Survey crews map forests, pipelines and borders from vehicles, often with no runway near. They need a fixed-wing electric surveillance aircraft, launched by the catapult they already own, that carries a still camera looking straight down. Two people bring it in an estate car, fly several sorties a day and land it in whatever clearing there is. The camera costs more than most tools in the car, so it has to come home unharmed.

It is a premium product. The maker is a small workshop for light plastic, wood and metal goods. It has no laminating room, and the volume can't pay for hardened moulds.

The catapult's carriage pushes from behind, on the belly's centreline, against a face 12 mm wide and at least 8 mm high. The camera measures 134 x 90 x 77 mm with its lens and weighs 0.74 kg; it has a 1/4-20 UNC socket with a hole for a 5 mm locating pin. Other payloads will follow.

| Target or limit | Value |
|---|---|
| Yearly volume | 120 |
| Take-off mass, payload included | 10 kg at most |
| Payload | 2 kg |
| Endurance in cruise | 3 h |
| Electrical power in the climb | 1,000 W |
| Span and length, assembled | 3.3 m and 1.3 m at most |
| Longest packed piece | 1.65 m at most |
| Catapult | 20 m/s in 3 m; peak force twice the mean |
| Load factor, in flight and in recovery | 8 g |
| Highest airspeed | 28 m/s |
| Landing place | turf clearing 100 m across, ringed by 15 m trees |
| Touchdown, vertical | 6 m/s at most |
| Camera kept level while the aircraft rolls | 20° each way |
| Battery change | in the field, without tools |
| Weather | dry, full sun, -10 to 40 °C |

# The design

**What the catapult, the sky and the clearing ask**

- Launch: 10 kg x 20² / (2 x 3 m) = 667 N mean, so about 1,340 N peak. That is 134 m/s² on everything aboard; a 3.1 kg battery pushes aft with 415 N.
- 8 g: 10 x 9.81 x 8 = 785 N, or 392 N a wing.
- Clearing: a wing good for three hours glides at about 16:1. Over 15 m trees it touches down 240 m further on.

**Layout**

| Choice | Option | At the brief's limits | Result |
|---|---|---|---|
| Landing | glide on to the belly | needs 240 m, has 100 m | lost |
| | lift motors | four motors and their booms on an aircraft short of mass | lost |
| | parachute | steep descent, one bag of about 2.4 l | chosen |
| Propeller | on the nose | its 177 mm radius reaches about 100 mm below the belly, towards catapult and turf | lost |
| | pusher on a pylon | clears the boom by about 25 mm | chosen |
| Span | 2 m | induced drag 98.1² / (210 Pa x π x 2² x 0.9) = 4.1 N | lost |
| | 2.94 m | 1.9 N | chosen |
| Tail | fin and tailplane | three panels, the tailplane near the turf | lost |
| | V at 28° | two panels that rise away from it | chosen |

The short span's extra 2.2 N costs 2.2 x 18.5 m/s / 0.65 = 63 W. On an estimated 205 W that makes 268 W, or 804 Wh in three hours. The pack holds 21.6 V x 35 Ah = 756 Wh.

Wing area is 0.53 m². At 20 m/s the lift coefficient is 98.1 / (245 x 0.53) = 0.76; such a wing stalls at about 1.1. With the pod level on the carriage, it lifts that much only once it is turned, as below.

**A wing that comes off**

A one-piece wing breaks the packing limit. Each wing therefore slides into the pod on a 19.8/16 mm carbon joiner. Two pins set its incidence, and set screws lock them.

At 8 g, 392 N acts about 0.51 m outside the root: 200 N m. The joiner's section modulus is 437 mm³, so it sees 458 MPa and needs mostly lengthwise fibres. Both joiners share one 25/20 mm aluminium tube, bent to the dihedral. Between the cheeks it carries 392 x 0.57 = 223 N m over 906 mm³, or 247 MPa against a yield of about 275. The wing's own weight relieves both; I leave that as margin.

Outboard, two 10 x 2 mm carbon caps carry the bending on a plywood web.

**Thrust above the centre of gravity**

The propeller's centre lies about 140 mm above the estimated centre of gravity. With a level shaft, 40 N of thrust would pitch the nose down with 5.6 N m. The pylon's head therefore turns the shaft 22° up towards the tail, which brings the thrust line within about 20 mm. It costs 7% of the forward thrust.

A 380 rpm/V outrunner gives 0.025 N m/A, or 1.25 N m at 50 A. The climb asks 800 W / 785 rad/s = 1.0 N m. The controller brakes the motor, and the blades fold before the canopy opens.

**A hatch that the airflow can't hold shut**

The hatch is hinged along its starboard rim, in line with the flow. Two springs of 1.4 mm wire, wound 160° when shut, give 0.53 N m. A bow across the dome keeps it in shape against them. A servo's arm is the bolt. Springs and pilot chute load it with about 12 N; at a friction of 0.3 and 22 mm, that asks 0.08 N m of the servo's rated 0.2.

The bridle's four legs end in the plywood cheeks. If two legs take the opening, each pulls 400 N. The 9 mm of 4 mm plywood over the eye shears at 400 / (2 x 9 x 4) = 5.6 MPa.

**Torque at the moving surfaces**

| Axis | Needs | Has, rated / peak |
|---|---|---|
| Aileron, full throw, 28 m/s | 480 Pa x 0.026 m² x 0.048 m x 0.24 = 0.14 N m | 0.2 / 0.5 |
| Ruddervator | 480 x 0.0104 x 0.035 x 0.24 = 0.04 N m | 0.2 / 0.5 |
| Camera roll, 2 kg hung 18 mm low, at 25° | 19.6 N x 0.018 x 0.42 = 0.15 N m | 0.15 / 0.3 |

Servo arm and horn are equally long, so torque passes one to one. The gimbal motor drives the cradle directly, with a 624 bearing at the far end. The cradle holds the camera by a 1/4-20 UNC screw and a 5 mm pin. A 2 kg payload hung that low takes the whole rated torque, so heavy payloads must be balanced closer to the axis.

**Pieces without a laminating room**

| Family | Material | Process | What it asks of the shape |
|---|---|---|---|
| Pod, nose, hatch, wing and tail skins | ASA sheet | formed in hollow tools | halves split at the centre, 2° of lean on the pod; wing skins in two lengths that butt on a 9 mm rib |
| Frames, decks, ribs, webs | plywood, 3 and 4 mm; hinge rib 9 mm | laser | flat, with tenons that set each other |
| Beams, wing stubs, tail junction, wing tips | ASA | filament printing | stubs, junction and tips hollow, with solid bosses |
| Hinges, fairings, covers, small ribs | resin | resin printing | thin and detailed |
| Joiners, boom, caps | carbon fibre | bought, cut | straight, constant section |
| Pylon, mounts, yoke, sockets | aluminium 6061-T6 | sawn, turned, milled, bent, welded | round wherever possible |
| Cradle, motor plate, horns | aluminium 5052-H32 | laser, bend | one thickness each |
| Feet, lens guard, skids | rubber CR | pressed; tail skid cut | bonded or screwed on |
| Stringers | foam | die-cut | keep the skins from buckling |

Formed sheet is heavier than laminate. That is the price of this workshop, and it shows in the mass: the check below has the skins bought in.

**Where the catapult pushes**

An aluminium block under the keel takes the carriage on an undercut face, 12 mm wide and 8.9 mm high, so the carriage can't slip off. Three M4 screws share 1,340 N: 447 N each, or 51 MPa. In the printed beam above, each bears with 447 / (4 x 10) = 11 MPa. The push runs about 0.11 m below the centre of gravity, and pitches the nose up with 1,340 x 0.11 = 147 N m. Whether the carriage can hold that has to be asked of the buyer.

**Bought units and leads**

Battery, motor, controller, servos, autopilot, radio and parachute are bought. At the main frame, battery power passes to starboard and most signals to port. Phase leads climb inside the pylon, and tail leads run through the boom to a plug that mates as the boom goes home. The autopilot's supply plug has six poles and its signal plug seven, so they can't be swapped.

**Assembly and the battery change**

The chassis is built first and bonded into the starboard shell; then the pod is closed. Pylon, tail, avionics, parachute, battery, nose and wings follow, then the propeller. The battery's plug is made last, just before the lid is shut.

In the field, one thumb screw frees the nose lid. Under it lie the plug, which is the main switch, and four thumb screws that free the nose. Then the strap, which runs round the battery's front, is opened by hand and the battery comes out forwards.

**Check against the brief**

| Target | Verdict |
|---|---|
| 120 a year | not shown: it needs no hardened moulds, but an aircraft every two working days; the workshop's hours have to be worked out |
| 10 kg with 2 kg of payload | missed: an estimated 9.7 kg with the 0.74 kg camera, 11.0 kg with 2 kg; the larger canopy below adds 0.3 kg to each. The 1.3 kg over, plus the airbag's mass, can't come from thinning 1.5 m² x 1 mm x 1,070 kg/m³ = 1.6 kg of skins and about 0.6 kg of plywood. The skins must be bought as glass sandwich and the battery built of denser cells; whether that suffices, and how stiff the wing stays, has to be worked out |
| Payload 2 kg | missed within the mass limit, which leaves about 0.7 kg with the larger canopy, and less with the airbag and the nose weight |
| 3 h | to be tested: 205 W x 3 h = 615 Wh of 756 |
| 1,000 W climb | met at the pack's nominal 21.6 V: 46 A, against 50 A for the motor and 80 A for the controller; missed near empty: at 18 V the motor turns at no more than 18 x 380 = 6,840 rpm, and the climb asks 785 rad/s, or 7,500 rpm. It needs a motor with more rpm/V that stands 1,000 W / 18 V = 56 A, or a charge below which it mustn't climb |
| 3.3 x 1.3 m | met: 2.94 x 1.17 m |
| Packed piece 1.65 m | met: a wing with its joiner, 1.46 m |
| Catapult | missed on release: the belly skid hangs in the carriage's way, as below; the rest to be tested; the sums are for 10 kg, not 11.3 |
| 8 g | to be tested on a loaded wing and bridle; missed at touchdown: weight takes one of the 8 g, so even perfectly steady braking needs 6² / (2 x 7 x 9.81) = 0.26 m of travel |
| 28 m/s | servos suffice by the sum; flutter to be tested |
| Clearing | to be tested; drift depends on wind and opening height |
| 6 m/s | missed: the 2.3 m canopy needs a drag coefficient of 1.07 at 10 kg; a round one has about 0.8 and sinks at 6.9 m/s. It must grow to 3 m, for 5.7 m/s even at 0.75 and in air of 40 °C, to be tested with its opening pull; the bag of about 2.4 l needs a bigger hump |
| Camera level to 20° | met with the camera: 25° each way; to be tested with 2 kg, which leaves no rated torque in reserve |
| Camera looking straight down | missed in cruise: it looks about 9° ahead of the plumb line until wing and tail are reset, as below |
| Battery without tools | met: thumb screws and a strap |
| Several sorties a day | to be tested, with the canopy repacked after each landing |
| Weather | to be tested in sun, and at -10 °C, where the pack must still give 615 Wh or be kept warm; the battery's room isn't sealed, so no rain |
| Premium cost | not costed |

Weak spots, open until changed or tested:

- With the light camera the centre of gravity lies at about 36% of the mean chord; I want 25 to 33%. A removable weight in the nose must bring it there before the first launch; weighing the aircraft sets its size.
- Only turf and rubber soften the landing. There is no airbag. One under the belly must give the missing travel, and stay folded clear of the carriage and the lens until the canopy is open; its size and mass have to be worked out.
- An inner wing skin, left free, grows 0.76 m x 90e-6 x 40 K = 2.7 mm in the sun. Elastic glue must take what the 0.24 mm joint can't. At 0.19 mm its line is too thin to slide 1.4 mm at each end; a thicker bed or more joints have to be worked out.
- The open hatch has no stop of its own: its aerial strikes the starboard wing. A tether must be added that catches it first.
- Launch throws the camera mount aft on to its rear dampers. Whether the front pair stays in its 3 mm seats is to be tested.
- The wing sits 2° nose down on the pod. Cruise asks a lift coefficient of 98.1 / (210 x 0.53) = 0.88, and for that the chord must stand about 7° nose up. So the pod flies about 9° nose up, and the camera looks as far ahead. Wing and tail must both be turned 9° nose up on the pod.
- The belly skid hangs on the centreline about 0.24 m behind the hook's face, and reaches 4 mm below the hook. The braked carriage would strike it as the aircraft leaves. It must become 20 mm shorter, which lifts it about 7 mm above the hook's face.

Still missing from the model that follows:

- Larger canopy, airbag and nose weight: no release without them.
- Lighter skins and battery: they hold up release too, since those three use up more than the 0.3 kg left with the light camera.
- Wing and tail turned on the pod, the shorter belly skid, the hatch's tether, and a thicker glue bed or more joints for the wing skins: no release without them either.
- A motor with more rpm/V, unless a charge is set below which the aircraft mustn't climb.

design.py (build123d, millimetres) builds the pieces and their assembly, and ends with product, the parts list, where each made piece names the folder of its shop programs. Its other words: bodies: what moves as one, the first standing still; joins: how the copies of a body hold; joints: a tree, each at 0 in the pose drawn; stops: copies that meet at the end of a range; loops: pins that close a linkage; springs: their two ends; cables: drawn only; order: each copy with the way it comes from, and how far; show: about six seconds of the product at work; yearly: how many are made in a year; spec: the ratings, loads, sizes and flows of such a product; drives: what moves each axis; tools: tool points with their payload; balances: it walks, flies, swims or balances. Part 1 of 4:

FILE: design.py
import functools
import math
from bisect import bisect
from collections import namedtuple
from itertools import accumulate

from build123d import *

# A catapult-launched electric survey aircraft. x runs aft from the nose, y to starboard, z up.

# ---- Fuselage: the control rows of its loft
FUSELAGE = [  # x, half width, keel, deck, widest line, fullness, hump's half width, hump's crown
    (0, 3, 83, 89, 86, 2.2, 1, 87),
    (0.2, 16, 74, 99, 86, 2.2, 6, 92),
    (8, 35, 60, 114, 86, 2.3, 14, 100),
    (34, 55, 45, 127, 85, 2.5, 24, 106),
    (85, 72, 29, 139, 84, 2.9, 34, 112),
    (150, 82, 19, 147, 83, 3.3, 44, 118),
    (212, 86, 15, 152, 82, 3.6, 54, 126),
    (256, 87, 14, 155, 82, 3.7, 66, 136),
    (284, 87, 13, 156, 82, 3.7, 72, 168),
    (306, 87, 13, 156, 82, 3.7, 77, 214),
    (364, 86, 13, 156, 81, 3.6, 78, 238),
    (428, 81, 14, 155, 78, 3.4, 74, 242),
    (482, 68, 18, 150, 72, 3.1, 61, 228),
    (522, 53, 22, 135, 64, 2.8, 46, 207),
    (548, 42, 24, 108, 58, 2.6, 34, 188),
    (558, 37, 25, 92, 54, 2.5, 27, 130),
    (573, 30, 26, 80, 51, 2.3, 16, 70),
    (606, 20, 29, 68, 48, 2.1, 8, 55),
    (646, 15, 32, 63, 48, 2.0, 4, 50),
]
HUMP_FULLNESS, HUMP_BLEND = 2.9, 14
DRAFT = 2  # keel and deck lean so from the centre seam
SEAM_X, POD_END = 268, 632
WALL, BOND, HALF_SEAM = 1.15, 0.15, 0.09  # shell and glue lines
ROOM = WALL + 0.18  # so far inside the outer face lies what is bonded to a shell
CLEAR = WALL + 0.45  # and so far near the centre seam, where the wall scatters: the bed of thickened glue isn't drawn
PLY, THICK_PLY = 3, 4
LID, LID_LENGTH = Location((92, 0, 115), (0, -7, 0)), 165
LID_SCREW_X, LID_BOW = 245, (211, 56)  # the bow's screws: x, y
HATCH = Location((278, 0, 163), (0, -10.5, 0))  # the plane in which the hump parts from the pod
HATCH_VENT = (141, 40, 20, 4)  # x and y in that plane, length, width
LOOP_HOLES = ((471, -12), (511, -12))  # for the cord that the hatch is lifted by
GUIDE_SCREW = (280, -40)  # holds the guide under the hatch's free corner
POD_VENT = (506, 192, 17, 5, -50)  # x, z, length, width, slant
LENS_X, LENS_HOLE = 152, 100
SWITCH_X, SWITCH_Z, SWITCH_HOLE = 320, 70, 12.5
LEAD_HOLE = 12  # to each wing
FOOT_SCREWS, FOOT_Y, FOOT_SEAT, FOOT_WASHER = (279, 295), 46, 12.5, ((12, 4.3), 1)  # all in the pod, so that the nose slides off the feet
FOOT_BLADE = Plane((0, 56, 17.5), x_dir=(1, 0, 0), z_dir=(0, 0.42, 0.91))
HOOK_SCREWS, HOOK_Z, HOOK_SOLE, HOOK_W = (306, 320, 334), 12.9, 4, 12  # catapult hook
HOOK_SPAN, HOOK_RAMP, HOOK_UNDERCUT, HOOK_NUT_Z = (288, 346), 10, 0.8, 24.5
AERIAL_X, AERIAL_Z, AERIAL_HOLE, AERIAL_SCREW_R = 420, 244, 40, 14
BLISTER = ((494, 542), (-72, -30), (50, 100))
WHIP = (542, -60, 66)
COAX_HOLE = (520, 72, 8)  # x, z, diameter; under the blister
CONTROLLER_AT = Location(Plane((440.8, 81.3, 75), x_dir=Vector(1, 0).rotate(Axis.Z, -11), z_dir=Vector(0, 1).rotate(Axis.Z, -11)))  # on the starboard side
CONTROLLER, CONTROLLER_FLANGE, CONTROLLER_SCREWS, CONTROLLER_FINS = (64, 32, 11), (88, 42, 2), (80, 28), (8, 4.4, 1.2, 9)  # fins: count, pitch, thickness, height
CONTROLLER_HOLE = ((405, 474), (58, 92), 3)  # x, z, corner

# ---- Frames and decks
BEARING_FRAME_X, MAIN_X, REAR_X = 226.5, 395, 482
DECK_X, DECK_Z, KEEL_W = 207, 34, 20
TENON, TENON_Y = 16, 28
BATTERY_X, BATTERY, BATTERY_PLAY = 239, (154, 133, 78), 1.5  # 7 x 6 cells in their holders
GUIDE_Y, GUIDE_Z, GUIDE_TENON = BATTERY[1] / 2 + BATTERY_PLAY, (42, 56), (44, 54)
BATTERY_TOP = DECK_Z + PLY + BATTERY[2]
CHEEK_Y, CHEEK_TOP, CHEEK_TAIL, CHEEK_TENON = 48, 171, (120, 156), (126, 140)  # tail: its height behind the main frame
WELL_X, WELL_Z, WELL_TENONS, WALL_TENON = (292, 362), 127, ((297, 308), (352, 360)), (136, 148)  # the parachute bay's front well
STRAP_Z, STRAP = 58, (20, 1.2)
POWER_SOCKET_AT, POWER_SOCKET, POWER_SOCKET_SPAN = (22.5, 126), (22, 11), (-12, 10)  # y and z; section; behind and ahead of its flange's seat
POWER_FLANGE, POWER_SCREWS, POWER_POLES, POWER_PIN, POWER_PLUG = (40, 15, 2.5), 32, (5.5, -5.5), (4.5, 23), 20
NOSE_SCREW, NOSE_DOWEL, NOSE_PLUG = (58, 130), (77, 56), (-8.5, 138)
DECK_SCREW, NOSE_STUD, DECK_STUD = (221, 51), 20, 70  # studs bring the nose's four thumb screws to the lid's opening
BOARD_X, BOARD, BOARD_HOLES, STANDOFF = 440.5, (78, 76, 1.6), (69, 67), 8
BOARD_Z, PILLAR = DECK_Z + PLY + STANDOFF, 40
SHELF_Z = BOARD_Z + BOARD[2] + PILLAR
FLOOR_Z = SHELF_Z + PLY + PILLAR
PLUG = (16, 6, 9)
POWER_PADS = {"battery": (-30, 20, 6), "controller": (30, 22, 8)}  # on the board: x, y of plus, y of minus
BOARD_PLUGS = {"nose": (-23, -33), "left aileron": (-10, -33), "right aileron": (2, -33), "left ruddervator": (13, -33), "right ruddervator": (24, -33), "supply": (-22, -24), "signals": (-6, -24), "radio": (30, -23)}

# ---- Flying surfaces: x along the chord from the root's leading edge, y along the span
Panel = namedtuple("Panel", "span chord tip_chord sweep thick tip_thick camber wall inset hinge")
WING = Panel(1308, 220, 148, 24, 0.135, 0.12, 0.02, 1.1, 1.29, 134)
TAIL = Panel(288, 140, 96, 44, 0.095, 0.095, 0, 0.8, 0.95, 105)
TRAILING = 0.7  # half the trailing edge's thickness
DIHEDRAL, STUB_Y = 2.8, 108
WING_AT = Location((299, STUB_Y, 144.6), (DIHEDRAL, -2, 0))
RIBS = (0, 110, 220, 400, 580, 754, 940, 1120, 1304)
AILERON_RIB, HINGE_RIB_T, HINGE_RIB_HOLE = 5, 9, 6.3
STRINGERS, STRINGER_T = ((95, 4, 754), (132, 4, 754), (166, 4, 754), (95, 826, 1294)), 5  # x, from, to; they keep the skins from buckling
SPAR_X, SPAR_CAP = 58, (10, 2)
JOINER_X, JOINER_Z, JOINER, SLEEVE, SLEEVE_LENGTH = 77, 4.3, (19.8, 16), (21.5, 20), 226
SHEAR_BLOCK, SHEAR_BLOCK_YS = (10.5, 105.8, 18.6), (57, 166)
SOCKET, SOCKET_BEND, SOCKET_END = (25, 20), 100, 2.6
PIN_XS, PIN_Z, PIN_D, PIN_OUT, PIN_GROOVE, PIN_FLANGE = (28, 142), 3, 5.9, 18, (9, 4, 4), (11, 2)  # groove: from the root, width, diameter
WING_PLUG_X = 114
SHROUD, REAR_SPAR = 5.5, 9  # the skins and the rear spar end so far ahead of the hinge
SKIN_JOINT, SKIN_GAP = RIBS[AILERON_RIB] + HINGE_RIB_T / 2, 0.24  # each skin is formed in two lengths that butt on the hinge rib
SERVO_WELL = ((65, 109), (SKIN_JOINT, 804))
TIP_SCREWS, TIP_SEAT = (44, 98), 14
TIP_CAP = ((0, 0, 1, 1, 0), (16, 0, 1, 1, 0), (28, 3, 0.96, 0.8, -1), (35, 10, 0.86, 0.4, -3))  # y, set back, share of chord, of thickness, drop
TIP_FIN = ((64, 74, 27, -1), (110, 37, 49, -75), (118, 27, 50, -79))  # leading edge, chord, y, z

DECALAGE = 3  # the tail is set so far nose down from the wing's chord, and trims it in cruise with the ruddervators near neutral
STAB_AT, STAB_CHORD, KINK_Y, VEE = Location((967, 0, 70), (0, WING_AT.orientation.Y - DECALAGE, 0)), 153, 62, 28
TAIL_IN_STAB = Pos(0, KINK_Y, 0) * Rot(VEE, 0, 0) * Pos(25.5, 64, 0) * Rot(0, 0, -11.5)
TAIL_AT = STAB_AT * TAIL_IN_STAB
TAIL_SPAR_X, TAIL_SPAR, TAIL_SPAR_IN, TAIL_RIB_Y, TAIL_PIN_X = 50, 6, 42, 147, 20
TAIL_SCREWS, TAIL_SCREW_Z = (-10, -34), 8  # the outer one bears on the spar, the inner one passes through its unloaded end
TAIL_SHROUD, TAIL_TIP, TAIL_LIGHT_RIBS = 3, 8, (73, 215)
HOUSING, HOUSING_SCREWS = ((55, 122), (-45, -9.3), 18), ((60.5, -40), (116, -27))

# ---- Moving surfaces and their drives
Surface = namedtuple("Surface", "length chord tip_chord nose tip_nose rod")
AILERON = Surface(544.3, 58, 38, 7.6, 5.3, 6)  # hinge line and size
RUDDERVATOR = Surface(295.7, 35, 35, 3.7, 3.7, 3)
SURFACE_WALL, HORN_T, SURFACE_RIB = 0.7, 2, 4
DRIVE_PIN, DRIVE_PIN_X = (2, HORN_T + SURFACE_RIB), 8  # passes the horn's torque to the first rib
HANGER_Y, HANGER_T, HANGER_NOTCH = 279, 4, 6  # the aileron's middle bearing
Linkage = namedtuple("Linkage", "panel hinge servo tilt y side rod")  # hinge and servo: x, z; y: where the surface begins; side: where the ball links lie
AILERON_LINK = Linkage(WING_AT, (WING.hinge, 2.5), (94, 2.2), 3, 763.4, -1, 28)
RUDDER_LINK = Linkage(TAIL_AT, (TAIL.hinge, 0), (73, 10), 0, -8, 1, 22)
SERVO, SERVO_OFFSET, SERVO_TOP, SERVO_LUGS, LUG_T = (30, 10, 28), 7, 5, 36, 1.5  # flat wing servo
SERVO_FRAME, SERVO_FLOOR = (55, 6), 1.6
ARM, BALL_Z, BALL_SOCKET = 22, 3.6, 13

# ---- Parachute hatch
# It is hinged along its starboard rim, in line with the airflow, which therefore can't hold it shut
HINGE_AT, HINGE_W, HINGE_EAR, HINGE_KNUCKLE, HATCH_SWING = HATCH * Pos(92, 79, 4), 70, 5, 8, 137.4
SPRING_WIRE, SPRING_R, SPRING_TURNS, SPRING_PITCH, SPRING_LEG, SPRING_PRELOAD = 1.4, 4.5, 14.5, 1.45, 9.5, 160
LATCH_X, LATCH_Z, LATCH_SWING = 341.5, 175, 75  # on the port cheek
HINGE_FOOT, HINGE_TOE = (-9, 19), (15, -15)  # on the wing stub: from and to along the pin; y and z of its outer edge
HATCH_BOW, HATCH_BOW_ARCH = (72, 80), (55, 41)  # from and to in the hatch's plane; half width and height of its inner edge
HATCH_BOW_END, KEEPER_T = 66, 8  # y of its blunt end at the hinge
PILOT_X, PILOT_D, PACK_PLAY = 374, 46, 4
BRIDLE_EYES, BRIDLE_EYE = ((301, 152), (450, 143)), 6  # x and z in each cheek: ahead of the centre of gravity and behind it

# ---- Camera mount
ROLL_Z, CAMERA_X, CAMERA, LENS = 84, 143, (134, 90, 42), (62, 35)
CRADLE, CRADLE_T, CRADLE_W, CRADLE_BEND = 139, 3, 40, 4
CAMERA_PIN, CAMERA_PIN_X = (5, 6), LENS_X + 14  # ISO 1222: it keeps the camera from turning on its screw
GIMBAL_MOTOR, GIMBAL_ROTOR_PCD, GIMBAL_BASE_PCD = (40, 20), 19, 25
BUFFER, BUFFER_STUD, BUFFER_Y, BEARING, AXLE_SPACER = (15, 10), 6, 33, (4, 13, 5), 3
CUP, CUP_FLOOR = (14.8, 3, 19, 8), 2  # a buffer's seat and its depth, the flare that snubs it and the whole depth
BAR_Z, BAR_SCREW_Y, BAR_GAP = (69, 107), 68, 60.5  # the rear buffers' bar; half the opening that the mount is drawn out through
BEARING_SEAT = BEARING[1] - 0.01  # N7 for a 624 bearing
WINDOW, WINDOW_Z, VIEW = (108, 2), 11, 51  # the guard leaves the view free so far to each side of the plumb line

# ---- Boom
BOOM_AT, BOOM = Location((POD_END, 0, 48), (0, -3.5, 0)), (25, 23)
BOOM_FROM, BOOM_TO = -137, 385  # the floors of its bores in keel and junction
BOOM_LENGTH = BOOM_TO - BOOM_FROM - 1
BOOM_SOCKET, BOOM_SOCKET_SPAN, BOOM_COLLAR, BOOM_BOLT_X = 28, (-60, 18), (34, 1.5), 8
BOOM_SLEEVE, BOOM_SPIGOT, BOOM_BED = 32, 24, (592, 620)  # the keel that holds the boom; where it fills the pod's end
KEEL, KEEL_GROOVE = (372, 496, -17, 5), (1.6, 8.5)  # from, to, underside, thickness of the skid; depth of its groove at each end

# ---- Pylon and propeller
PYLON_AT, PYLON, ELBOW, ELBOW_ANGLE, PYLON_FOOT = Location((538, 0, 187), (0, 46, 0)), (40, 36), 46, 22, -45
PYLON_SOCKET, PYLON_SPIGOT, PYLON_SOCKET_SPAN, PYLON_SCREW_Z = 47.8, 43, (-48, -16, 18), 12.5
PYLON_GROOVES, PYLON_GROOVE, PYLON_HOLE, FORMER_Z = (-5, -0.5, 4), (45, 2), 48, -43
SOCKET_PLAY, PYLON_BOLT_HOLE = 0.1, 4.2  # of boom and pylon; for M4
MOTOR_AT = PYLON_AT * Pos(0, 0, ELBOW) * Rot(0, ELBOW_ANGLE, 0)
HEAD, MOUNT, MOUNT_SPAN, MOUNT_SCREW_Z, MOUNT_FACE = 50, (44, 31.1), (35, 62), 42, 4
MOUNT_SPIGOT, MOUNT_HOLE, MOUNT_SPACER = PYLON[1] - 0.25, 16, ((8, 4.2), 30)  # the cross bolt squeezes the tube on to the spigot, which the spacer props
MOTOR, MOTOR_PCD, PROP_PCD, SHAFT, SPACER = (48, 32), 25, 15, 6, (22, 4)
YOKE_T, YOKE_HUB, YOKE_ARM, YOKE_TIP, PIVOT_R, BLADE_ROOT, BLADE_TURN = 11, 13, 14.2, 28, 23, 8, -9
BLADE_CONE, BLADE_POSE = 2, (4, 3, 11)
BLADE_BOLT = (20, 13.6)  # length, and plain shank, on which the blade turns
BLADE = ((12, 7.6, 6.4, 30), (36, 20, 4.2, 32), (60, 27, 3.4, 29), (84, 28, 3, 24), (108, 25, 2.4, 19), (132, 18, 1.8, 16), (154, 5, 1, 13))  # from the pivot, chord, thickness, pitch angle
YOKE_AT = MOTOR_AT * Pos(0, 0, MOUNT_SPAN[1] + MOTOR[1] + SPACER[1]) * Rot(0, 0, BLADE_TURN)

CUT, KEEP = Mode.SUBTRACT, Mode.INTERSECT
STANDING = (Align.CENTER, Align.CENTER, Align.MIN)
X, Y, Z = Vector(1, 0, 0), Vector(0, 1, 0), Vector(0, 0, 1)


# ======== Small helpers


def at(point, way, x=None):
    """The place at a point whose z points that way."""
    return Location(Plane(point, x_dir=x, z_dir=way))


def port(place):
    """The place on the port side that answers to one on the starboard side."""
    p, r = place.position, place.orientation
    return Location((p.X, -p.Y, p.Z), (-r.X, r.Y, -r.Z))


def both(*places):
    return [*places, *map(port, places)]


def flipped(place):
    """The same, for a piece that is turned over to serve there."""
    return port(place) * Rot(180, 0, 0)


def brick(xs, ys, zs, mode=Mode.ADD):
    with Locations(tuple(sum(v) / 2 for v in (xs, ys, zs))):
        Box(*(abs(b - a) for a, b in (xs, ys, zs)), mode=mode)


def pillar(d, start, way, length, mode=Mode.ADD):
    with Locations(at(start, way)):
        Cylinder(d / 2, length, align=STANDING, mode=mode)


def patch(us, vs, r=0, mode=CUT):
    """A rectangle of a sketch, by its edges."""
    with Locations((sum(us) / 2, sum(vs) / 2)):
        size = abs(us[1] - us[0]), abs(vs[1] - vs[0])
        RectangleRounded(*size, r, mode=mode) if r else Rectangle(*size, mode=mode)


def spots(d, *centres):
    with Locations(*centres):
        Circle(d / 2, mode=CUT)


def cross(pcd):
    return [(pcd / 2, 0), (0, pcd / 2), (-pcd / 2, 0), (0, -pcd / 2)]


def turned(*profile):
    """A solid of revolution about z from its (diameter, z) outline."""
    with BuildPart() as part:
        with BuildSketch(Plane.XZ):
            Polygon(*[(d / 2, z) for d, z in profile], align=None)
        revolve()
    return part.part


def tube(section, length):
    return turned((section[1], 0), (section[0], 0), (section[0], length), (section[1], length))


def mirrored(piece, plane=Plane.XZ):
    with BuildPart() as other:
        add(piece.mirror(plane))
    return other.part


def skin_z(part, x, y, way, inset=0):
    """The height of the fuselage's top (way 1) or belly (way -1)."""
    return way * max(way * p.Z for p, _ in fuselage(part, inset).find_intersection_points(Axis((x, y or 0.2, 0), Z)))


# ======== Lofted bodies


def fuselage_row(t):
    """The row at t, counted along the control rows of a cubic B-spline."""
    ends = [tuple(2 * a - b for a, b in zip(FUSELAGE[i], FUSELAGE[j])) for i, j in ((0, 1), (-1, -2))]
    rows, k = [ends[0], *FUSELAGE, ends[1]], min(int(t), len(FUSELAGE) - 2)
    u = t - k
    shares = ((1 - u) ** 3, 3 * u**3 - 6 * u * u + 4, -3 * u**3 + 3 * u * u + 3 * u + 1, u**3)
    return [sum(s * v for s, v in zip(shares, column)) / 6 for column in zip(*rows[k : k + 4])]


@functools.cache
def fuselage_section(t, count=22):
    """Points from the keel round the starboard side to the crown: the pod's oval, blended into the hump's."""
    x, half, keel, deck, mid, n, hump, crown = fuselage_row(t)
    fine, blend = [], HUMP_BLEND * min(max((crown - deck + 25) / 40, 0.01), 1)
    for k in range(361):
        across, up = abs(math.sin(math.radians(k / 2))), -math.cos(math.radians(k / 2))
        r = ((across / half) ** n + abs(up / (deck - mid if up > 0 else mid - keel)) ** n) ** (-1 / n)
        if up > 0:
            other = ((across / hump) ** HUMP_FULLNESS + (up / (crown - mid)) ** HUMP_FULLNESS) ** (-1 / HUMP_FULLNESS)
            r = max(r, other) + max(1 - abs(r - other) / blend, 0) ** 3 * blend / 4 * up
        fine.append(Vector(x, r * across, mid + (r - r * across * math.tan(math.radians(DRAFT))) * up))
    run = [0, *accumulate((b - a).length for a, b in zip(fine, fine[1:]))]
    spots = [(bisect(run, s := run[-1] * k / count) - 1, s) for k in range(1, count)]
    return [fine[0], *(fine[i] + (fine[i + 1] - fine[i]) * ((s - run[i]) / (run[i + 1] - run[i])) for i, s in spots), fine[-1]]


@functools.cache
def fuselage(part, inset=0):
    """The body of the "nose" or the "pod", a little past their seam, or the "waist" across it; with inset, the room inside, or if negative the room that it takes."""
    first, last, count = {"nose": (0, 7.8, 22), "waist": (5, 10, 16), "pod": (6.9, 18, 38)}[part]
    grid, wires = [fuselage_section(first + (last - first) * k / count) for k in range(count + 1)], []
    for i, half in enumerate(grid):
        ahead, behind = grid[max(i - 1, 0)], grid[min(i + 1, count)]
        ring = [Vector(half[1].X, -half[1].Y, half[1].Z), *half, Vector(half[-2].X, -half[-2].Y, half[-2].Z)]
        points = [p - (ring[j + 2] - ring[j]).cross(behind[j] - ahead[j]).normalized() * inset for j, p in enumerate(half)]
        if i in (0, count):
            points = [Vector(sum(q.X for q in points) / len(points), p.Y, p.Z) for p in points]
        step, lean = (points[1] - points[0]).length, math.tan(math.radians(DRAFT))
        side = Edge.make_spline(points, [Vector(0, step, step * lean), Vector(0, -step, step * lean)], parameters=list(range(len(points))), scale=False)
        wires.append(Wire([side, side.mirror(Plane.XZ)]))
    return Solid.make_loft(wires)


def airfoil(chord, thick, camber, side, inset=0, end=1.0, count=11):
    """(x, z) along the upper (side 1) or lower face of a NACA four-digit section, from the leading edge."""

    def point(s):
        half = 5 * thick * (0.2969 * s**0.5 - 0.126 * s - 0.3516 * s**2 + 0.2843 * s**3 - 0.1036 * s**4)
        line = camber * (s * (0.8 - s) / 0.16 if s < 0.4 else (0.2 + 0.8 * s - s * s) / 0.36)
        return Vector(chord * s, chord * (line + side * half) + side * TRAILING * s)

    points = [Vector(inset, 0)]
    for k in range(1, count + 1):
        s = end * (1 - math.cos(math.pi / 2 * k / count))
        way = (point(s + 1e-4) - point(s - 1e-4)).normalized()
        points.append(point(s) + Vector(way.Y, -way.X) * side * inset)
    return points


def panel_points(panel, y, side, inset=0, end=1.0, count=11):
    root = airfoil(panel.chord, panel.thick, panel.camber, side, inset, end, count)
    tip = airfoil(panel.tip_chord, panel.tip_thick, panel.camber, side, inset, end, count)
    return [a + (b + X * panel.sweep - a) * (y / panel.span) for a, b in zip(root, tip)]


def panel_z(panel, x, y, side, inset):
    points = panel_points(panel, y, side, inset, count=60)
    a, b = next((a, b) for a, b in zip(points, points[1:]) if b.X > x)
    return a.Y + (b.Y - a.Y) * (x - a.X) / (b.X - a.X)


def closed(curve, *corners):
    """A spline through the points of curve, closed over the corners by straight lines."""
    path = [curve[-1], *corners, curve[0]]
    return Wire([Edge.make_spline(curve, parameters=list(range(len(curve)))), *(Edge.make_line(a, b) for a, b in zip(path, path[1:]))])


def foil(chord, thick, camber=0, inset=0, end=1.0):
    """A whole section, flat in XY."""
    return closed(airfoil(chord, thick, camber, 1, inset, end)[::-1] + airfoil(chord, thick, camber, -1, inset, end)[1:])


def panel_section(panel, y, inset=0, end=1.0):
    return closed(panel_points(panel, y, 1, inset, end)[::-1] + panel_points(panel, y, -1, inset, end)[1:])


def station(y):
    """Stands a flat section across the span."""
    return Location(Plane.XZ.offset(-y))


def prism(section, start, stop):
    return Solid.make_loft([station(y) * section for y in (start, stop)], ruled=True)


@functools.cache
def panel_body(panel, start, stop, inset=0, end=1.0):
    return Solid.make_loft([station(y) * panel_section(panel, y, inset, end) for y in (start, stop)], ruled=True)


def panel_skin(panel, side):
    """The upper or lower skin, from the glue line in the chord plane."""
    rooms = []
    for y in (-5, panel.span + 5):
        face = panel_points(panel, y, side, panel.wall)
        rooms.append(station(y) * closed(face, *(Vector(p.X, -3 * side) for p in (face[-1], face[0]))))
    with BuildPart() as skin:
        add(panel_body(panel, 0.25, panel.span - 0.25))
        split(bisect_by=Plane.XY.offset(side * HALF_SEAM), keep=Keep.TOP if side > 0 else Keep.BOTTOM)
        add(Solid.make_loft(rooms, ruled=True), mode=CUT)
    return skin.part


def surface_section(surface, y, inset=0, land=0.05):
    """A round nose about the hinge and a wedge behind it, flat in XY."""
    chord, nose = (a + (b - a) * y / surface.length for a, b in ((surface.chord, surface.tip_chord), (surface.nose, surface.tip_nose)))
    slope, r = math.asin((nose - TRAILING) / chord), nose - inset
    end = min(chord, (r - land) / math.sin(slope))
    top, rear = Vector(r * math.sin(slope), r * math.cos(slope)), Vector(end, (r - end * math.sin(slope)) / math.cos(slope))
    low = lambda p: Vector(p.X, -p.Y)
    return Wire([Edge.make_three_point_arc(top, (-r, 0), low(top)), Edge.make_line(low(top), low(rear)), Edge.make_line(low(rear), rear), Edge.make_line(rear, top)])


def surface_body(surface, start, stop, inset=0, land=0.05):
    return Solid.make_loft([station(y) * surface_section(surface, y, inset, land) for y in (start, stop)], ruled=True)


def frame_face(part, plane):
    """The room inside the shell where the plane cuts it, flat in XY."""
    return plane.to_local_coords((fuselage(part, ROOM) & Face.make_rect(700, 700, plane)).faces().sort_by(SortBy.AREA)[-1])


def boom_z(x):
    return BOOM_AT.position.Z - (x - POD_END) * math.tan(math.radians(BOOM_AT.orientation.Y))


def in_wing(x, y, z):
    return (WING_AT * Pos(x, y, z)).position


SOCKET_REACH = in_wing(JOINER_X, 0, JOINER_Z).Y / math.cos(math.radians(DIHEDRAL))
SOCKET_AT = Pos(in_wing(JOINER_X, -SOCKET_REACH, JOINER_Z))
LEAD_AT = in_wing(WING_PLUG_X, -35, PIN_Z)
HINGE_GAP = SPRING_R + SPRING_WIRE / 2  # from the hinge pin to the leaf above and the base below
LATCH_Y = THICK_PLY / 2 + SERVO_FRAME[1] + LUG_T / 2 - CHEEK_Y
CRADLE_FRONT, CRADLE_REAR = CAMERA_X - CRADLE / 2, CAMERA_X + CRADLE / 2
MOTOR_PLATE_X, BEARING_X = CRADLE_FRONT - 2 * CRADLE_T - GIMBAL_MOTOR[1], CRADLE_REAR + CRADLE_T + AXLE_SPACER
FRONT_CUP_X, REAR_CUP_X = MOTOR_PLATE_X - BUFFER[1], BEARING_X + BEARING[2] + BUFFER[1]
LUG_Z = -SERVO_TOP - SERVO[2] / 2


# ======== Nose and pod: shells


def half_shell(part, start, stop):
    with BuildPart() as shell:
        add(fuselage(part))
        brick((start, stop), (HALF_SEAM, 120), (0, 300), KEEP)
        add(fuselage(part, WALL), mode=CUT)
    return shell.part


@functools.cache
def make_right_nose_shell():
    with BuildPart() as shell:
        add(half_shell("nose", -10, SEAM_X - 0.3))
        with Locations(LID):
            brick((0, LID_LENGTH), (-5, 100), (0, 60), CUT)
        pillar(LENS_HOLE, (LENS_X, 0, 0), Z, 50, CUT)
    return shell.part


def make_left_nose_shell():
    return mirrored(make_right_nose_shell())


def side_holes():
    return (SOCKET_AT.position.X, SOCKET_AT.position.Z + 4.2, SOCKET[0] + 3), (LEAD_AT.X, LEAD_AT.Z, LEAD_HOLE), (SWITCH_X, SWITCH_Z, SWITCH_HOLE)


@functools.cache
def pod_shell():
    with BuildPart() as shell:
        add(half_shell("pod", SEAM_X + 0.3, POD_END))
        with Locations(HATCH):
            brick((-30, 300), (-5, 100), (0, 100), CUT)
        with Locations(PYLON_AT):
            pillar(PYLON_HOLE, (0, 0, -25), Z, 50, CUT)
        for x, z, d in side_holes():
            pillar(d, (x, 40, z), Y, 60, CUT)
        with BuildSketch(Plane.XZ.offset(-10)):
            with Locations(POD_VENT[:2]):
                SlotOverall(*POD_VENT[2:])
        extrude(amount=-60, mode=CUT)
        for x, y in (*((x, FOOT_Y) for x in FOOT_SCREWS), *((x, 0) for x in HOOK_SCREWS)):
            pillar(4.5, (x, y, 0), Z, 40, CUT)
    return shell.part


def make_right_pod_shell():
    with BuildPart() as shell:
        add(pod_shell())
        with BuildSketch(Plane.XZ.offset(-40)):
            patch(*CONTROLLER_HOLE, Mode.ADD)
        extrude(amount=-60, mode=CUT)
    return shell.part


def make_left_pod_shell():
    with BuildPart() as shell:
        add(pod_shell().mirror(Plane.XZ))
        pillar(COAX_HOLE[2], (COAX_HOLE[0], -30, COAX_HOLE[1]), -Y, 50, CUT)
        with Locations(on_skin("pod", *GUIDE_SCREW)):
            Cylinder(1.25, 10, mode=CUT)
    return shell.part


def cap(part, place, start, stop):
    """What lies of the shell above a slanted plane, in that plane's coordinates."""
    with BuildPart() as shell:
        add(place.inverse() * fuselage(part))
        brick((start, stop), (-100, 100), (0.2, 100), KEEP)
        add(place.inverse() * fuselage(part, WALL), mode=CUT)
    return shell.part


def lid_screw_place():
    return LID.inverse() * Pos(LID_SCREW_X, 0, skin_z("nose", LID_SCREW_X, 0, 1) + 0.1) * Rot(0, -3, 0)


def on_skin(part, x, y):
    """The place on top of the fuselage, with z square to the skin."""
    point, normal = max(fuselage(part).find_intersection_points(Axis((x, y, 0), Z)), key=lambda hit: hit[0].Z)
    return at(point + normal * 0.1, normal)


def bow_screw_places():
    return both(on_skin("nose", *LID_BOW))


def make_nose_lid():
    with BuildPart() as lid:
        add(cap("nose", LID, 0.4, LID_LENGTH - 0.4))
        with Locations(lid_screw_place()):
            Cylinder(1.7, 10, mode=CUT)
        with Locations(*(LID.inverse() * place for place in bow_screw_places())):
            Cylinder(1.25, 10, mode=CUT)
    return lid.part


def make_hatch():
    with BuildPart() as hatch:
        add(cap("pod", HATCH, -8, 300))
        with Locations(HATCH.inverse()):
            pillar(AERIAL_HOLE, (AERIAL_X, 0, 220), Z, 40, CUT)
            for x, y in LOOP_HOLES:
                pillar(3, (x, y, 200), Z, 60, CUT)
        with BuildSketch(Plane.XY.offset(10)):
            with Locations(*[(HATCH_VENT[0], side * HATCH_VENT[1]) for side in (1, -1)]):
                SlotOverall(*HATCH_VENT[2:])
        extrude(amount=60, mode=CUT)
    return hatch.part


# ======== Frames and decks: laser-cut plywood


def slots(y, t, zs):
    """For the tenons of a pair of upright plates, t thick, whose middles lie y off the centre."""
    for side in (1, -1):
        patch((side * y - t / 2 - 0.1, side * y + t / 2 + 0.1), (zs[0] - 0.1, zs[1] + 0.1))


def make_bearing_frame():
    """A U, through which the camera mount is drawn out aft."""
    with BuildPart() as frame:
        with BuildSketch(Plane.YZ):
            add(frame_face("nose", Plane.YZ.offset(BEARING_FRAME_X)))
            patch((-100, 100), (BAR_Z[1], 200))
            patch((-BAR_GAP, BAR_GAP), (DECK_Z, 200))
            spots(4.3, (BAR_SCREW_Y, ROLL_Z), (-BAR_SCREW_Y, ROLL_Z))
        extrude(amount=THICK_PLY)
    return frame.part


def seam_frame(part, x, half, sill, screw, dowel, socket):
    """One of the two frames that meet at the nose seam; the battery passes through both."""
    y, z = POWER_SOCKET_AT
    with BuildSketch() as face:
        add(frame_face(part, Plane.YZ.offset(x)))
        patch((-half, half), (sill, BATTERY_TOP + BATTERY_PLAY))
        patch((y - socket[0] / 2, y + socket[0] / 2), (BATTERY_TOP, z + socket[1] / 2))
        spots(screw, *[(side * NOSE_SCREW[0], NOSE_SCREW[1]) for side in (1, -1)])
        spots(dowel, *[(side * NOSE_DOWEL[0], NOSE_DOWEL[1]) for side in (1, -1)])
        with Locations(NOSE_PLUG):
            Rectangle(PLUG[0] + 0.2, PLUG[1] + 0.2, mode=CUT)
    return face.sketch


def make_nose_frame():
    with BuildPart() as frame:
        with BuildSketch(Plane.YZ):
            add(seam_frame("nose", SEAM_X - THICK_PLY, GUIDE_Y + 2, DECK_Z - 2, 4.5, 4.2, [v + 1 for v in POWER_FLANGE]))
            patch((-BAR_SCREW_Y - 7, BAR_SCREW_Y + 7), (BAR_Z[0] - 2, BATTERY_TOP + BATTERY_PLAY))  # lets the buffer bar through
        extrude(amount=THICK_PLY)
    return frame.part


def power_screws():
    return [(POWER_SOCKET_AT[0] + side * POWER_SCREWS / 2, POWER_SOCKET_AT[1]) for side in (1, -1)]


def make_front_frame():
    with BuildPart() as frame:
        with BuildSketch(Plane.YZ):
            add(seam_frame("pod", SEAM_X, GUIDE_Y, DECK_Z, 5.5, 4.1, [v + 0.4 for v in POWER_SOCKET]))
            slots(CHEEK_Y, THICK_PLY, CHEEK_TENON)
            slots(GUIDE_Y + PLY / 2, PLY, GUIDE_TENON)
            spots(3.4, *power_screws())
        extrude(amount=THICK_PLY)
    return frame.part


def make_main_frame():
    """The cheeks run through it; the battery's strap goes round it."""
    with BuildPart() as frame:
        with BuildSketch(Plane.YZ):
            add(frame_face("pod", Plane.YZ.offset(MAIN_X + THICK_PLY)))
            patch((-100, 100), (CHEEK_TOP - 3, 300))
            patch((-36, 36), (148, 200), 10)
            patch((-50.1, 50.1), (DECK_Z - 0.1, DECK_Z + PLY + 0.1))
            slots(CHEEK_Y, THICK_PLY, CHEEK_TAIL)
            slots(GUIDE_Y + PLY / 2, PLY, GUIDE_TENON)
            for side in (1, -1):  # power passes to starboard, signals to port
                patch((side * 55, side * 72), (102, 127), 6)
                patch((side * BATTERY[1] / 2, side * (BATTERY[1] / 2 + 3)), (STRAP_Z - 0.5, STRAP_Z + STRAP[0] + 0.5))
            spots(10, (-22, 123))
        extrude(amount=THICK_PLY)
    return frame.part


def make_rear_frame():
    """A hand reaches the pylon's and the aerial's leads through it."""
    with BuildPart() as frame:
        with BuildSketch(Plane.YZ):
            add(frame_face("pod", Plane.YZ.offset(REAR_X + PLY)))
            patch((-100, 100), (197, 300))
            patch((-53, 53), (60, 120), 12)
            spots(BOOM_SPIGOT + 0.5, (0, boom_z(REAR_X + PLY / 2)))
            slots(CHEEK_Y, THICK_PLY, CHEEK_TENON)
            slots(TENON_Y, TENON, (DECK_Z, DECK_Z + PLY))
        extrude(amount=PLY)
    return frame.part


def make_pylon_former():
    with BuildPart() as former:
        with BuildSketch():
            add(frame_face("pod", Plane(PYLON_AT * Pos(0, 0, FORMER_Z + PLY))))
            patch((-31, 40), (-100, 100), mode=KEEP)
            spots(PYLON_SPIGOT + 0.2, (0, 0))
        extrude(amount=PLY)
    return former.part


def board_holes():
    return [(BOARD_X + i * BOARD_HOLES[0] / 2, j * BOARD_HOLES[1] / 2) for i in (1, -1) for j in (1, -1)]


def make_deck():
    """Its two ears reach into the nose, and tie it to the pod."""
    x, y = DECK_SCREW
    with BuildPart() as deck:
        with BuildSketch():
            patch((BATTERY_X, MAIN_X), (-BATTERY[1] / 2, BATTERY[1] / 2), mode=Mode.ADD)
            patch((MAIN_X, REAR_X), (-50, 50), mode=Mode.ADD)
            for side in (1, -1):
                patch((DECK_X, SEAM_X), (side * (y - 11), side * (y + 9)), 6, Mode.ADD)
                spots(4.3, (x, side * y))
                patch((REAR_X, REAR_X + PLY), (side * TENON_Y - TENON / 2, side * TENON_Y + TENON / 2), mode=Mode.ADD)
                patch((310, 382), (side * 16, side * 48), 10)
            patch((BOARD_X - 26, BOARD_X + 26), (-24, 24), 10)
            spots(3.4, *board_holes())
        extrude(amount=PLY)
    return deck.part


def stack_plate(half):
    """The shelf and the bay's floor stand on pillars over the power board, and lift out between the cheeks."""
    with BuildSketch() as plate:
        patch((MAIN_X + THICK_PLY + 1, REAR_X - 1), (-half, half), 4, Mode.ADD)
        spots(3.4, *board_holes())
    return plate.sketch


def make_shelf():
    with BuildPart() as shelf:
        extrude(stack_plate(BOARD[1] / 2 + 2), PLY)
    return shelf.part


def make_bay_floor():
    with BuildPart() as floor:
        extrude(stack_plate(BOARD[1] / 2 + 4), PLY)
        pillar(20, (BOARD_X, 0, 0), Z, PLY, CUT)  # for a finger
    return floor.part


def make_battery_guide():
    with BuildPart() as guide:
        with BuildSketch(Plane.XZ):
            patch((SEAM_X + THICK_PLY, MAIN_X), GUIDE_Z, mode=Mode.ADD)
            patch((SEAM_X, MAIN_X + THICK_PLY), GUIDE_TENON, mode=Mode.ADD)
        extrude(amount=PLY / 2, both=True)
    return guide.part


def make_cheek():
    """A side wall of the parachute bay. It closes round the wing socket, takes the bridle, and holds the battery down."""
    front, low, centre = SEAM_X + THICK_PLY, BATTERY_TOP + BATTERY_PLAY, SOCKET_AT.position + Z * CHEEK_Y * math.tan(math.radians(DIHEDRAL))
    with BuildPart() as cheek:
        with BuildSketch(Plane.XZ):
            Polygon((front, low), (MAIN_X, low), (MAIN_X, CHEEK_TOP), (362, CHEEK_TOP), (354, 164), (296, 164), (284, 149), (front, 145), align=None)
            patch((MAIN_X, REAR_X), CHEEK_TAIL, mode=Mode.ADD)
            for span in ((SEAM_X, front), (REAR_X, REAR_X + PLY)):
                patch(span, CHEEK_TENON, mode=Mode.ADD)
            spots(SOCKET[0] + 0.4, (centre.X, centre.Z))
            spots(BRIDLE_EYE, *BRIDLE_EYES)
            patch((311, 349), (low - 10, WELL_Z - 1), 5)  # for the leads
            for start, stop in WELL_TENONS:
                patch((start - 0.1, stop + 0.1), (WELL_Z - 0.2, WELL_Z + PLY + 0.2))
            patch((WELL_X[0] - 0.1, WELL_X[0] + PLY + 0.1), (WALL_TENON[0] - 0.2, WALL_TENON[1] + 0.2))
        extrude(amount=THICK_PLY / 2, both=True)
    return cheek.part


BAY_INSIDE, BAY_OUTSIDE = ((-half, half) for half in (CHEEK_Y - THICK_PLY / 2, CHEEK_Y + THICK_PLY / 2))


def make_well_floor():
    with BuildPart() as floor:
        with BuildSketch():
            patch(WELL_X, BAY_INSIDE, mode=Mode.ADD)
            for span in WELL_TENONS:
                patch(span, BAY_OUTSIDE, mode=Mode.ADD)
        extrude(amount=PLY)
    return floor.part


def make_well_wall():
    with BuildPart() as wall:
        with BuildSketch(Plane.YZ):
            patch(BAY_INSIDE, (WELL_Z + PLY, 156), mode=Mode.ADD)
            patch(BAY_OUTSIDE, WALL_TENON, mode=Mode.ADD)
        extrude(amount=PLY)
    return wall.part


# ======== Fittings of nose and pod

FOOT_INSERT_Z, INSERT_M4 = 19.6, 6


def bed_in(part, half):
    """Trims a beam to the shell; within half of the centre seam it leaves room for a thicker bed of glue."""
    add(fuselage(part, ROOM), mode=KEEP)
    add(Solid.make_box(POD_END, 2 * half, 100, Plane.XY.shift_origin((0, -half, 0))) - fuselage(part, CLEAR), mode=CUT)


def make_nose_beam():
    """A rib across the belly ahead of the bearing frame, on which the deck's ears are screwed."""
    x, y = DECK_SCREW
    with BuildPart() as rib:
        with BuildSketch(Plane.XY.offset(DECK_Z)):
            patch((BEARING_FRAME_X - 4, BEARING_FRAME_X), (-BAR_GAP, BAR_GAP), mode=Mode.ADD)
            for side in (1, -1):
                patch((x - 8, BEARING_FRAME_X), (side * y - 8, side * y + 8), mode=Mode.ADD)
        extrude(amount=-30)
        bed_in("nose", y - 9)
        for side in (1, -1):
            pillar(5, (x, side * y, DECK_Z), -Z, 9, CUT)
    return rib.part


def make_pod_beam():
    """A keel over the belly's seam, to which the catapult hook is bolted, and a rib across it for the feet."""
    front = SEAM_X + THICK_PLY
    with BuildPart() as rib:
        with BuildSketch(Plane.XY.offset(DECK_Z)):
            patch((front, MAIN_X), (-KEEL_W / 2, KEEL_W / 2), mode=Mode.ADD)
            patch((front, front + 4), (-FOOT_Y, FOOT_Y), mode=Mode.ADD)
            for side in (1, -1):
                patch((front, FOOT_SCREWS[-1] + 7), (side * (FOOT_Y - 7), side * (FOOT_Y + 18)), mode=Mode.ADD)
        extrude(amount=-30)
        bed_in("pod", FOOT_Y + 10)
        brick((HOOK_SPAN[1] + 2, MAIN_X - 3), (3 - KEEL_W / 2, KEEL_W / 2 - 3), (18, DECK_Z), CUT)
        for x in FOOT_SCREWS:
            for side in (1, -1):
                pillar(5, (x, side * FOOT_Y, 0), Z, 30, CUT)
        with BuildSketch(Plane.XY.offset(HOOK_NUT_Z)):
            with Locations(*[(x, 0) for x in HOOK_SCREWS]):
                RegularPolygon(3.6, 6, major_radius=False)
        extrude(amount=20, mode=CUT)
        for x in HOOK_SCREWS:
            pillar(4.3, (x, 0, 0), Z, DECK_Z, CUT)
    return rib.part


def make_keel_strip():
    """Laps the belly's seam under the electrics."""
    with BuildPart() as strip:
        with BuildSketch(Plane.XZ):
            Polygon((MAIN_X + THICK_PLY, 0), (REAR_X, 0), (REAR_X, 22.5), (MAIN_X + THICK_PLY, 18), align=None)
        extrude(amount=KEEL_W / 2, both=True)
        add(fuselage("pod", CLEAR), mode=KEEP)
    return strip.part


def make_boom_keel():
    """Holds the boom from the rear frame to the pod's end, laps the belly's seam, and carries the tail's socket."""
    along, start = BOOM_AT * Rot(0, 90, 0), BOOM_SOCKET_SPAN[0]
    with BuildPart() as keel:
        add(along * turned((0, BOOM_FROM - 20), (BOOM_SLEEVE - 2, BOOM_FROM - 20), (BOOM_SLEEVE - 2, start - 8), (BOOM_SLEEVE, start - 4), (BOOM_SLEEVE, 0), (0, 0)))
        brick((REAR_X, POD_END), (-KEEL_W / 2, KEEL_W / 2), (0, 38))
        brick(BOOM_BED, (-40, 40), (0, 100))
        brick((REAR_X + PLY, BOOM_BED[1]), (-40, 40), (0, 100), KEEP)
        bed_in("pod", KEEL_W / 2 + 1)
        pillar(BOOM_SPIGOT, (REAR_X, 0, boom_z(REAR_X + PLY / 2)), X, PLY)
        seat, bore = BOOM_SOCKET + 0.3, BOOM[0] + 0.3
        add(along * turned((0, BOOM_FROM), (bore, BOOM_FROM), (bore, start - 2), (bore + 1, start), (seat, start), (seat, 10), (0, 10)), mode=CUT)
        with Locations(BOOM_AT * Pos(BOOM_FROM, 0, 0)):
            Box(40, PLUG[0] + 0.3, PLUG[1] + 0.3, mode=CUT)
    return keel.part


def make_boom_bung():
    """Holds the tail's plug in the boom's end, so that it mates as the boom goes home."""
    with BuildPart() as bung:
        add(turned((0, 0), (BOOM[1] - 0.2, 0), (BOOM[1] - 0.2, PLUG[2] - 0.6), (BOOM[1] - 1.4, PLUG[2]), (0, PLUG[2])))
        Box(PLUG[1] + 0.3, PLUG[0] + 0.3, 2 * PLUG[2], mode=CUT)
    return bung.part


def controller_screws():
    return [(i * CONTROLLER_SCREWS[0] / 2, j * CONTROLLER_SCREWS[1] / 2) for i in (1, -1) for j in (1, -1)]

def make_controller_seat():
    """A flat on the pod's side for the motor controller's flange."""
    with BuildPart() as seat:
        with BuildSketch():
            RectangleRounded(CONTROLLER_FLANGE[0] + 4, CONTROLLER_FLANGE[1] + 2, 5)
            RectangleRounded(CONTROLLER[0] + 1, CONTROLLER[1] + 1, 2, mode=CUT)
            spots(4, *controller_screws())
        extrude(amount=-14)
        add(CONTROLLER_AT.inverse() * fuselage("pod", -BOND), mode=CUT)
    return seat.part


def make_right_foot():
    with BuildPart() as foot:
        with BuildSketch(FOOT_BLADE) as blade:
            Polygon((226, 0), (300, 0), (302, 12), (326, 44), (258, 44), align=None)
            fillet(blade.vertices(), 4)
        extrude(amount=5.5, dir=Z)
        with BuildSketch(Plane.XY.offset(FOOT_SEAT)):
            patch((236, 302), (FOOT_Y - 9, 66), 7, Mode.ADD)
        extrude(amount=14)
        split(bisect_by=Plane.XY)
        add(fuselage("waist", -0.06), mode=CUT)
        for x in FOOT_SCREWS:
            pillar(4.5, (x, FOOT_Y, 0), Z, 30, CUT)
    return foot.part


def make_left_foot():
    return mirrored(make_right_foot())


def guard_slots(depth):
    """The shallow slot in each side of the guard, from its floor outward."""
    with BuildPart() as slot:
        with BuildSketch(Plane.XZ.offset(-59)):
            with Locations((0, 17)):
                SlotOverall(18, 4)
        extrude(amount=-depth)
    return [slot.part, slot.part.mirror(Plane.XZ)]


def make_lens_guard():
    """The rubber ring that the nose lands on. The window is bonded in from below, with silicone; the ring's sides are relieved for the camera's view at full roll."""
    seat, top = WINDOW[0] / 2 + 0.1, WINDOW_Z + WINDOW[1]
    with BuildPart() as guard:
        with BuildSketch(Plane.XZ) as profile:
            Polygon((seat, 0), (57.5, 0), (60, 10), (60, 22), (58, 35), (seat, 35), (seat, top + 2), (seat - 2.5, top + 2), (seat - 2.5, top), (seat, top), align=None)
            fillet(profile.vertices().filter_by(lambda v: v.X > 57 and v.Y < 11), 2)
        revolve()
        for side in (1, -1):
            with Locations(Pos(0, side * seat, WINDOW_Z - 2.4) * Rot(side * VIEW, 0, 0) * Pos(0, -side * 36, 0)):
                Cylinder(36, 60, mode=CUT)
        add(guard_slots(5), mode=CUT)
        add(Pos(-LENS_X, 0, 0) * fuselage("nose", -BOND), mode=CUT)
    return guard.part


def make_belly_skid():
    with BuildPart() as skid:
        with BuildSketch(Plane.XZ) as outline:
            Polygon((568, 38), (596, 0), (632, 0), (632, 38), align=None)
            fillet(outline.vertices().group_by(Axis.Y)[0], 21)
        extrude(amount=6, both=True)
        fillet(skid.edges().filter_by(GeomType.CIRCLE), 2.5)
        add(fuselage("pod", -BOND), mode=CUT)
    return skid.part


def make_blister():
    """Covers the aerial's socket on the port side."""
    middle, size = [sum(v) / 2 for v in BLISTER], [b - a for a, b in BLISTER]
    with BuildPart() as blister:
        for less, mode in ((0, Mode.ADD), (1.4, CUT)):
            with BuildPart(mode=mode) as body:
                with Locations(tuple(middle)):
                    Box(*(v - 2 * less for v in size))
                fillet(body.edges(), 7 - less)
        add(fuselage("pod", -BOND), mode=CUT)
        pillar(6.5, WHIP, -X, 5, CUT)
    return blister.part


def make_right_root_fairing():
    with BuildPart() as fairing:
        for y, x, z, long, high in ((56, 296, 141, 27, 13), (80, 295, 140, 26, 14), (94, 301, 144, 17, 10), (106, 308, 152, 7, 4)):
            with BuildSketch(Plane.XZ.offset(-y)):
                with Locations((x, z)):
                    Ellipse(long, high)
        loft()
        add(WING_AT * stub_body(BOND), mode=CUT)
        add(fuselage("pod", -BOND), mode=CUT)
        brick((SEAM_X + 0.5, 400), (63, 120), (100, 200), KEEP)
    return fairing.part


def make_left_root_fairing():
    return mirrored(make_right_root_fairing())


def make_lid_tongue():
    """Bonded under the lid's front edge, it hooks under the nose's skin."""
    with BuildPart() as tongue:
        for span, inset in (((-7, 2), CLEAR), ((1, 16), ROOM)):
            with BuildPart():
                brick(span, (-14, 14), (18, 40))
                add(LID.inverse() * fuselage("nose", inset), mode=KEEP)
    return tongue.part


def make_lid_bow():
    """Stiffens the lid, and its ends centre it in the opening."""
    x, y = LID_BOW
    with BuildPart() as bow:
        with BuildSketch(Plane.YZ.offset(x - 4)):
            Polygon((-74, 127), (-69, 127), (-y + 6, 139), (-24, 145.5), (24, 145.5), (y - 6, 139), (69, 127), (74, 127), (74, 160), (-74, 160), align=None)
        extrude(amount=8)
        add(fuselage("nose", ROOM), mode=KEEP)
        with Locations(*bow_screw_places()):
            Cylinder(0.85, 20, mode=CUT)
    return bow.part


def make_lid_sill():
    top = skin_z("nose", LID_SCREW_X, 0, 1)
    with BuildPart() as sill:
        brick((LID_SCREW_X - 6, SEAM_X - THICK_PLY), (-14, 14), (top - 9, top + 5))
        add(fuselage("nose", CLEAR), mode=KEEP)
        with Locations(LID * lid_screw_place()):
            Cylinder(2, 24, mode=CUT)
    return sill.part


def make_catapult_hook():
    """A block under the keel. The catapult's carriage pushes on its rear face, which is undercut so that it can't slip off."""
    front, rear = HOOK_SPAN
    with BuildPart() as hook:
        with BuildSketch(Plane.XZ):
            Polygon((front, HOOK_Z), (front, HOOK_Z - 2), (front + HOOK_RAMP, HOOK_SOLE), (rear, HOOK_SOLE), (rear - HOOK_UNDERCUT, HOOK_Z), align=None)
        extrude(amount=HOOK_W / 2, both=True)
        with Locations(*[at((x, 0, HOOK_SOLE), -Z) for x in HOOK_SCREWS]):
            CounterSinkHole(2.15, 4.55, HOOK_Z, 90)  # ISO 10642 M4
    return hook.part


# ======== Parachute hatch


def make_aerial_pedestal():
    with BuildPart() as pedestal:
        add(turned((12, 0), (62, 0), (72, -18), (68, -18), (59, -3.5), (12, -3.5)))
        with PolarLocations(AERIAL_SCREW_R, 3):
            Cylinder(1.7, 10, mode=CUT)
        add(Pos(-AERIAL_X, 0, -AERIAL_Z) * fuselage("pod", -BOND), mode=CUT)
    return pedestal.part


def make_hinge_base():
    """The pin is x; the springs' lower legs press on its floor. Its foot passes their torque to the boss round the wing socket."""
    with BuildPart() as base:
        with BuildSketch(Plane.YZ):
            Polygon((-20, -HINGE_GAP), (3, -HINGE_GAP), (3, -HINGE_GAP - 3), (-8, -14), (-20, -14), align=None)
        extrude(amount=HINGE_W / 2, both=True)
        with BuildSketch(Plane.YZ.offset(HINGE_FOOT[0])):
            Polygon((-20, -HINGE_GAP - 3), (-20, -30), (HINGE_TOE[0], -30), HINGE_TOE, (3, -HINGE_GAP - 3), align=None)
        extrude(amount=HINGE_FOOT[1] - HINGE_FOOT[0])
        for x in (-HINGE_W / 2, HINGE_W / 2 - HINGE_EAR):
            with BuildSketch(Plane.YZ.offset(x)):
                Circle(4.2)
                Polygon((-4, 1.2), (-8, -HINGE_GAP), (3, -HINGE_GAP - 1), (4.2, 0), align=None)
            extrude(amount=HINGE_EAR)
        pillar(3.05, (-HINGE_W, 0, 0), X, 2 * HINGE_W, CUT)
        add(HINGE_AT.inverse() * fuselage("pod", -BOND), mode=CUT)
        add(HINGE_AT.inverse() * WING_AT * stub_body(BOND), mode=CUT)
    return base.part


def make_hinge_leaf():
    """Its sleeves are the springs' arbors, and their upper legs press under its roof. It has no stop: the open hatch lies on the wing."""
    half, top = HINGE_W / 2 - HINGE_EAR - 0.25, HINGE_GAP + 2.5
    with BuildPart() as leaf:
        with BuildSketch(Plane.YZ):
            Polygon((-3.5, HINGE_GAP), (-3.5, top), (-22, 19), (-30, 19), (-30, HINGE_GAP), align=None)
        extrude(amount=half, both=True)
        with BuildSketch(Plane.YZ):
            Circle(4.4)
            Polygon((3, 3), (-3.5, top), (-20, top), (-20, -2), (0, -2), align=None)
        extrude(amount=HINGE_KNUCKLE / 2, both=True)
        pillar(2 * SPRING_R - SPRING_WIRE - 0.8, (-half, 0, 0), X, 2 * half)
        pillar(3.2, (-half, 0, 0), X, 2 * half, CUT)
        add(HINGE_AT.inverse() * fuselage("pod", -BOND), mode=CUT)
    return leaf.part


def make_hatch_bow():
    """Bonded across the hatch from the hinge's leaf to the latch keeper, it keeps the dome in shape against the springs."""
    with BuildPart() as bow:
        brick(HATCH_BOW, (LATCH_Y - ARM + KEEPER_T / 2 + BOND, HATCH_BOW_END), (1, 60))
        add(HATCH.inverse() * fuselage("pod", ROOM), mode=KEEP)
        with BuildSketch(Plane.YZ):
            Ellipse(*HATCH_BOW_ARCH)
        extrude(amount=2 * HATCH_BOW[1], mode=CUT)
    return bow.part


def make_hatch_guide():
    """Backs the hatch's free front corner, so that the airflow can't press it in."""
    with BuildPart() as guide:
        add(turned((1.7, 2), (18, 2), (18, -4), (10, -7), (1.7, -7)))
        add(on_skin("pod", *GUIDE_SCREW).inverse() * fuselage("pod", CLEAR), mode=KEEP)
    return guide.part


def make_hatch_spring():
    """Torsion spring about z; both legs point along x, the first at y > 0."""
    height = SPRING_TURNS * SPRING_PITCH
    with BuildPart() as spring:
        add(turned(*[(2 * SPRING_R + i * SPRING_WIRE, z) for i, z in ((-1, -SPRING_WIRE / 2), (0.96, -SPRING_WIRE / 2), (0.96, height + SPRING_WIRE / 2), (-1, height + SPRING_WIRE / 2))]))
        for y, z in ((SPRING_R, 0.01), (-SPRING_R, height - 0.01)):
            pillar(SPRING_WIRE, (0, y, z), X, SPRING_LEG)
    return spring.part


def make_latch_keeper():
    """The latch servo's arm swings aft over its toe."""
    toe, y = LATCH_Z - HORN_T - 0.05, LATCH_Y - ARM
    with BuildPart() as keeper:
        with BuildSketch(Plane.XZ.offset(-y - KEEPER_T / 2)):
            with Locations((LATCH_X, toe)):
                Polygon((-6, -3.5), (11, -3.5), (11, 6), (16, 8), (16, 24), (-12, 24), (-12, 4.5), (4, 4.5), (4, 0), (-2, 0), (-6, -1.2), align=None)  # the ramp draws the hatch shut
        extrude(amount=KEEPER_T)
        brick((LATCH_X - 12, LATCH_X + 16), (y - 10, y), (toe + 6, toe + 24))
        add(fuselage("pod", ROOM), mode=KEEP)
    return keeper.part


# ======== Wing


@functools.cache
def inner_skin(side):
    with BuildPart() as skin:
        add(panel_skin(WING, side))
        split(bisect_by=Plane.XZ.offset(SKIN_GAP / 2 - SKIN_JOINT), keep=Keep.TOP)
    return skin.part


@functools.cache
def outer_skin(side):
    """Ends ahead of the aileron; the lower one is notched for the servo."""
    with BuildPart() as skin:
        add(panel_skin(WING, side))
        brick((0, WING.hinge - SHROUD), (SKIN_JOINT + SKIN_GAP / 2, WING.span), (-30, 30), KEEP)
        if side < 0:
            with BuildSketch():
                patch(SERVO_WELL[0], (SKIN_JOINT - 10, SERVO_WELL[1][1]), 3, Mode.ADD)
            extrude(amount=-30, mode=CUT)
    return skin.part


def make_right_upper_skin():
    return inner_skin(1)


def make_right_lower_skin():
    return inner_skin(-1)


def make_right_outer_upper_skin():
    return outer_skin(1)


def make_right_outer_lower_skin():
    return outer_skin(-1)


def make_left_upper_skin():
    return mirrored(inner_skin(1))


def make_left_lower_skin():
    return mirrored(inner_skin(-1))


def make_left_outer_upper_skin():
    return mirrored(outer_skin(1))


def make_left_outer_lower_skin():
    return mirrored(outer_skin(-1))


def web_z(y, side):
    """The edge of the spar's web, on which a cap lies."""
    root, tip = (min(side * panel_z(WING, SPAR_X + way * SPAR_CAP[0] / 2, at_y, side, WING.inset) for way in (1, -1)) for at_y in (0, WING.span))
    return side * (root + (tip - root) * y / WING.span - SPAR_CAP[1] - 0.03)


def rib_thickness(k):
    return {0: THICK_PLY, AILERON_RIB: HINGE_RIB_T, len(RIBS) - 1: THICK_PLY}.get(k, PLY)


def wing_middle(x, y):
    return sum(panel_z(WING, x, y, side, 0) for side in (1, -1)) / 2
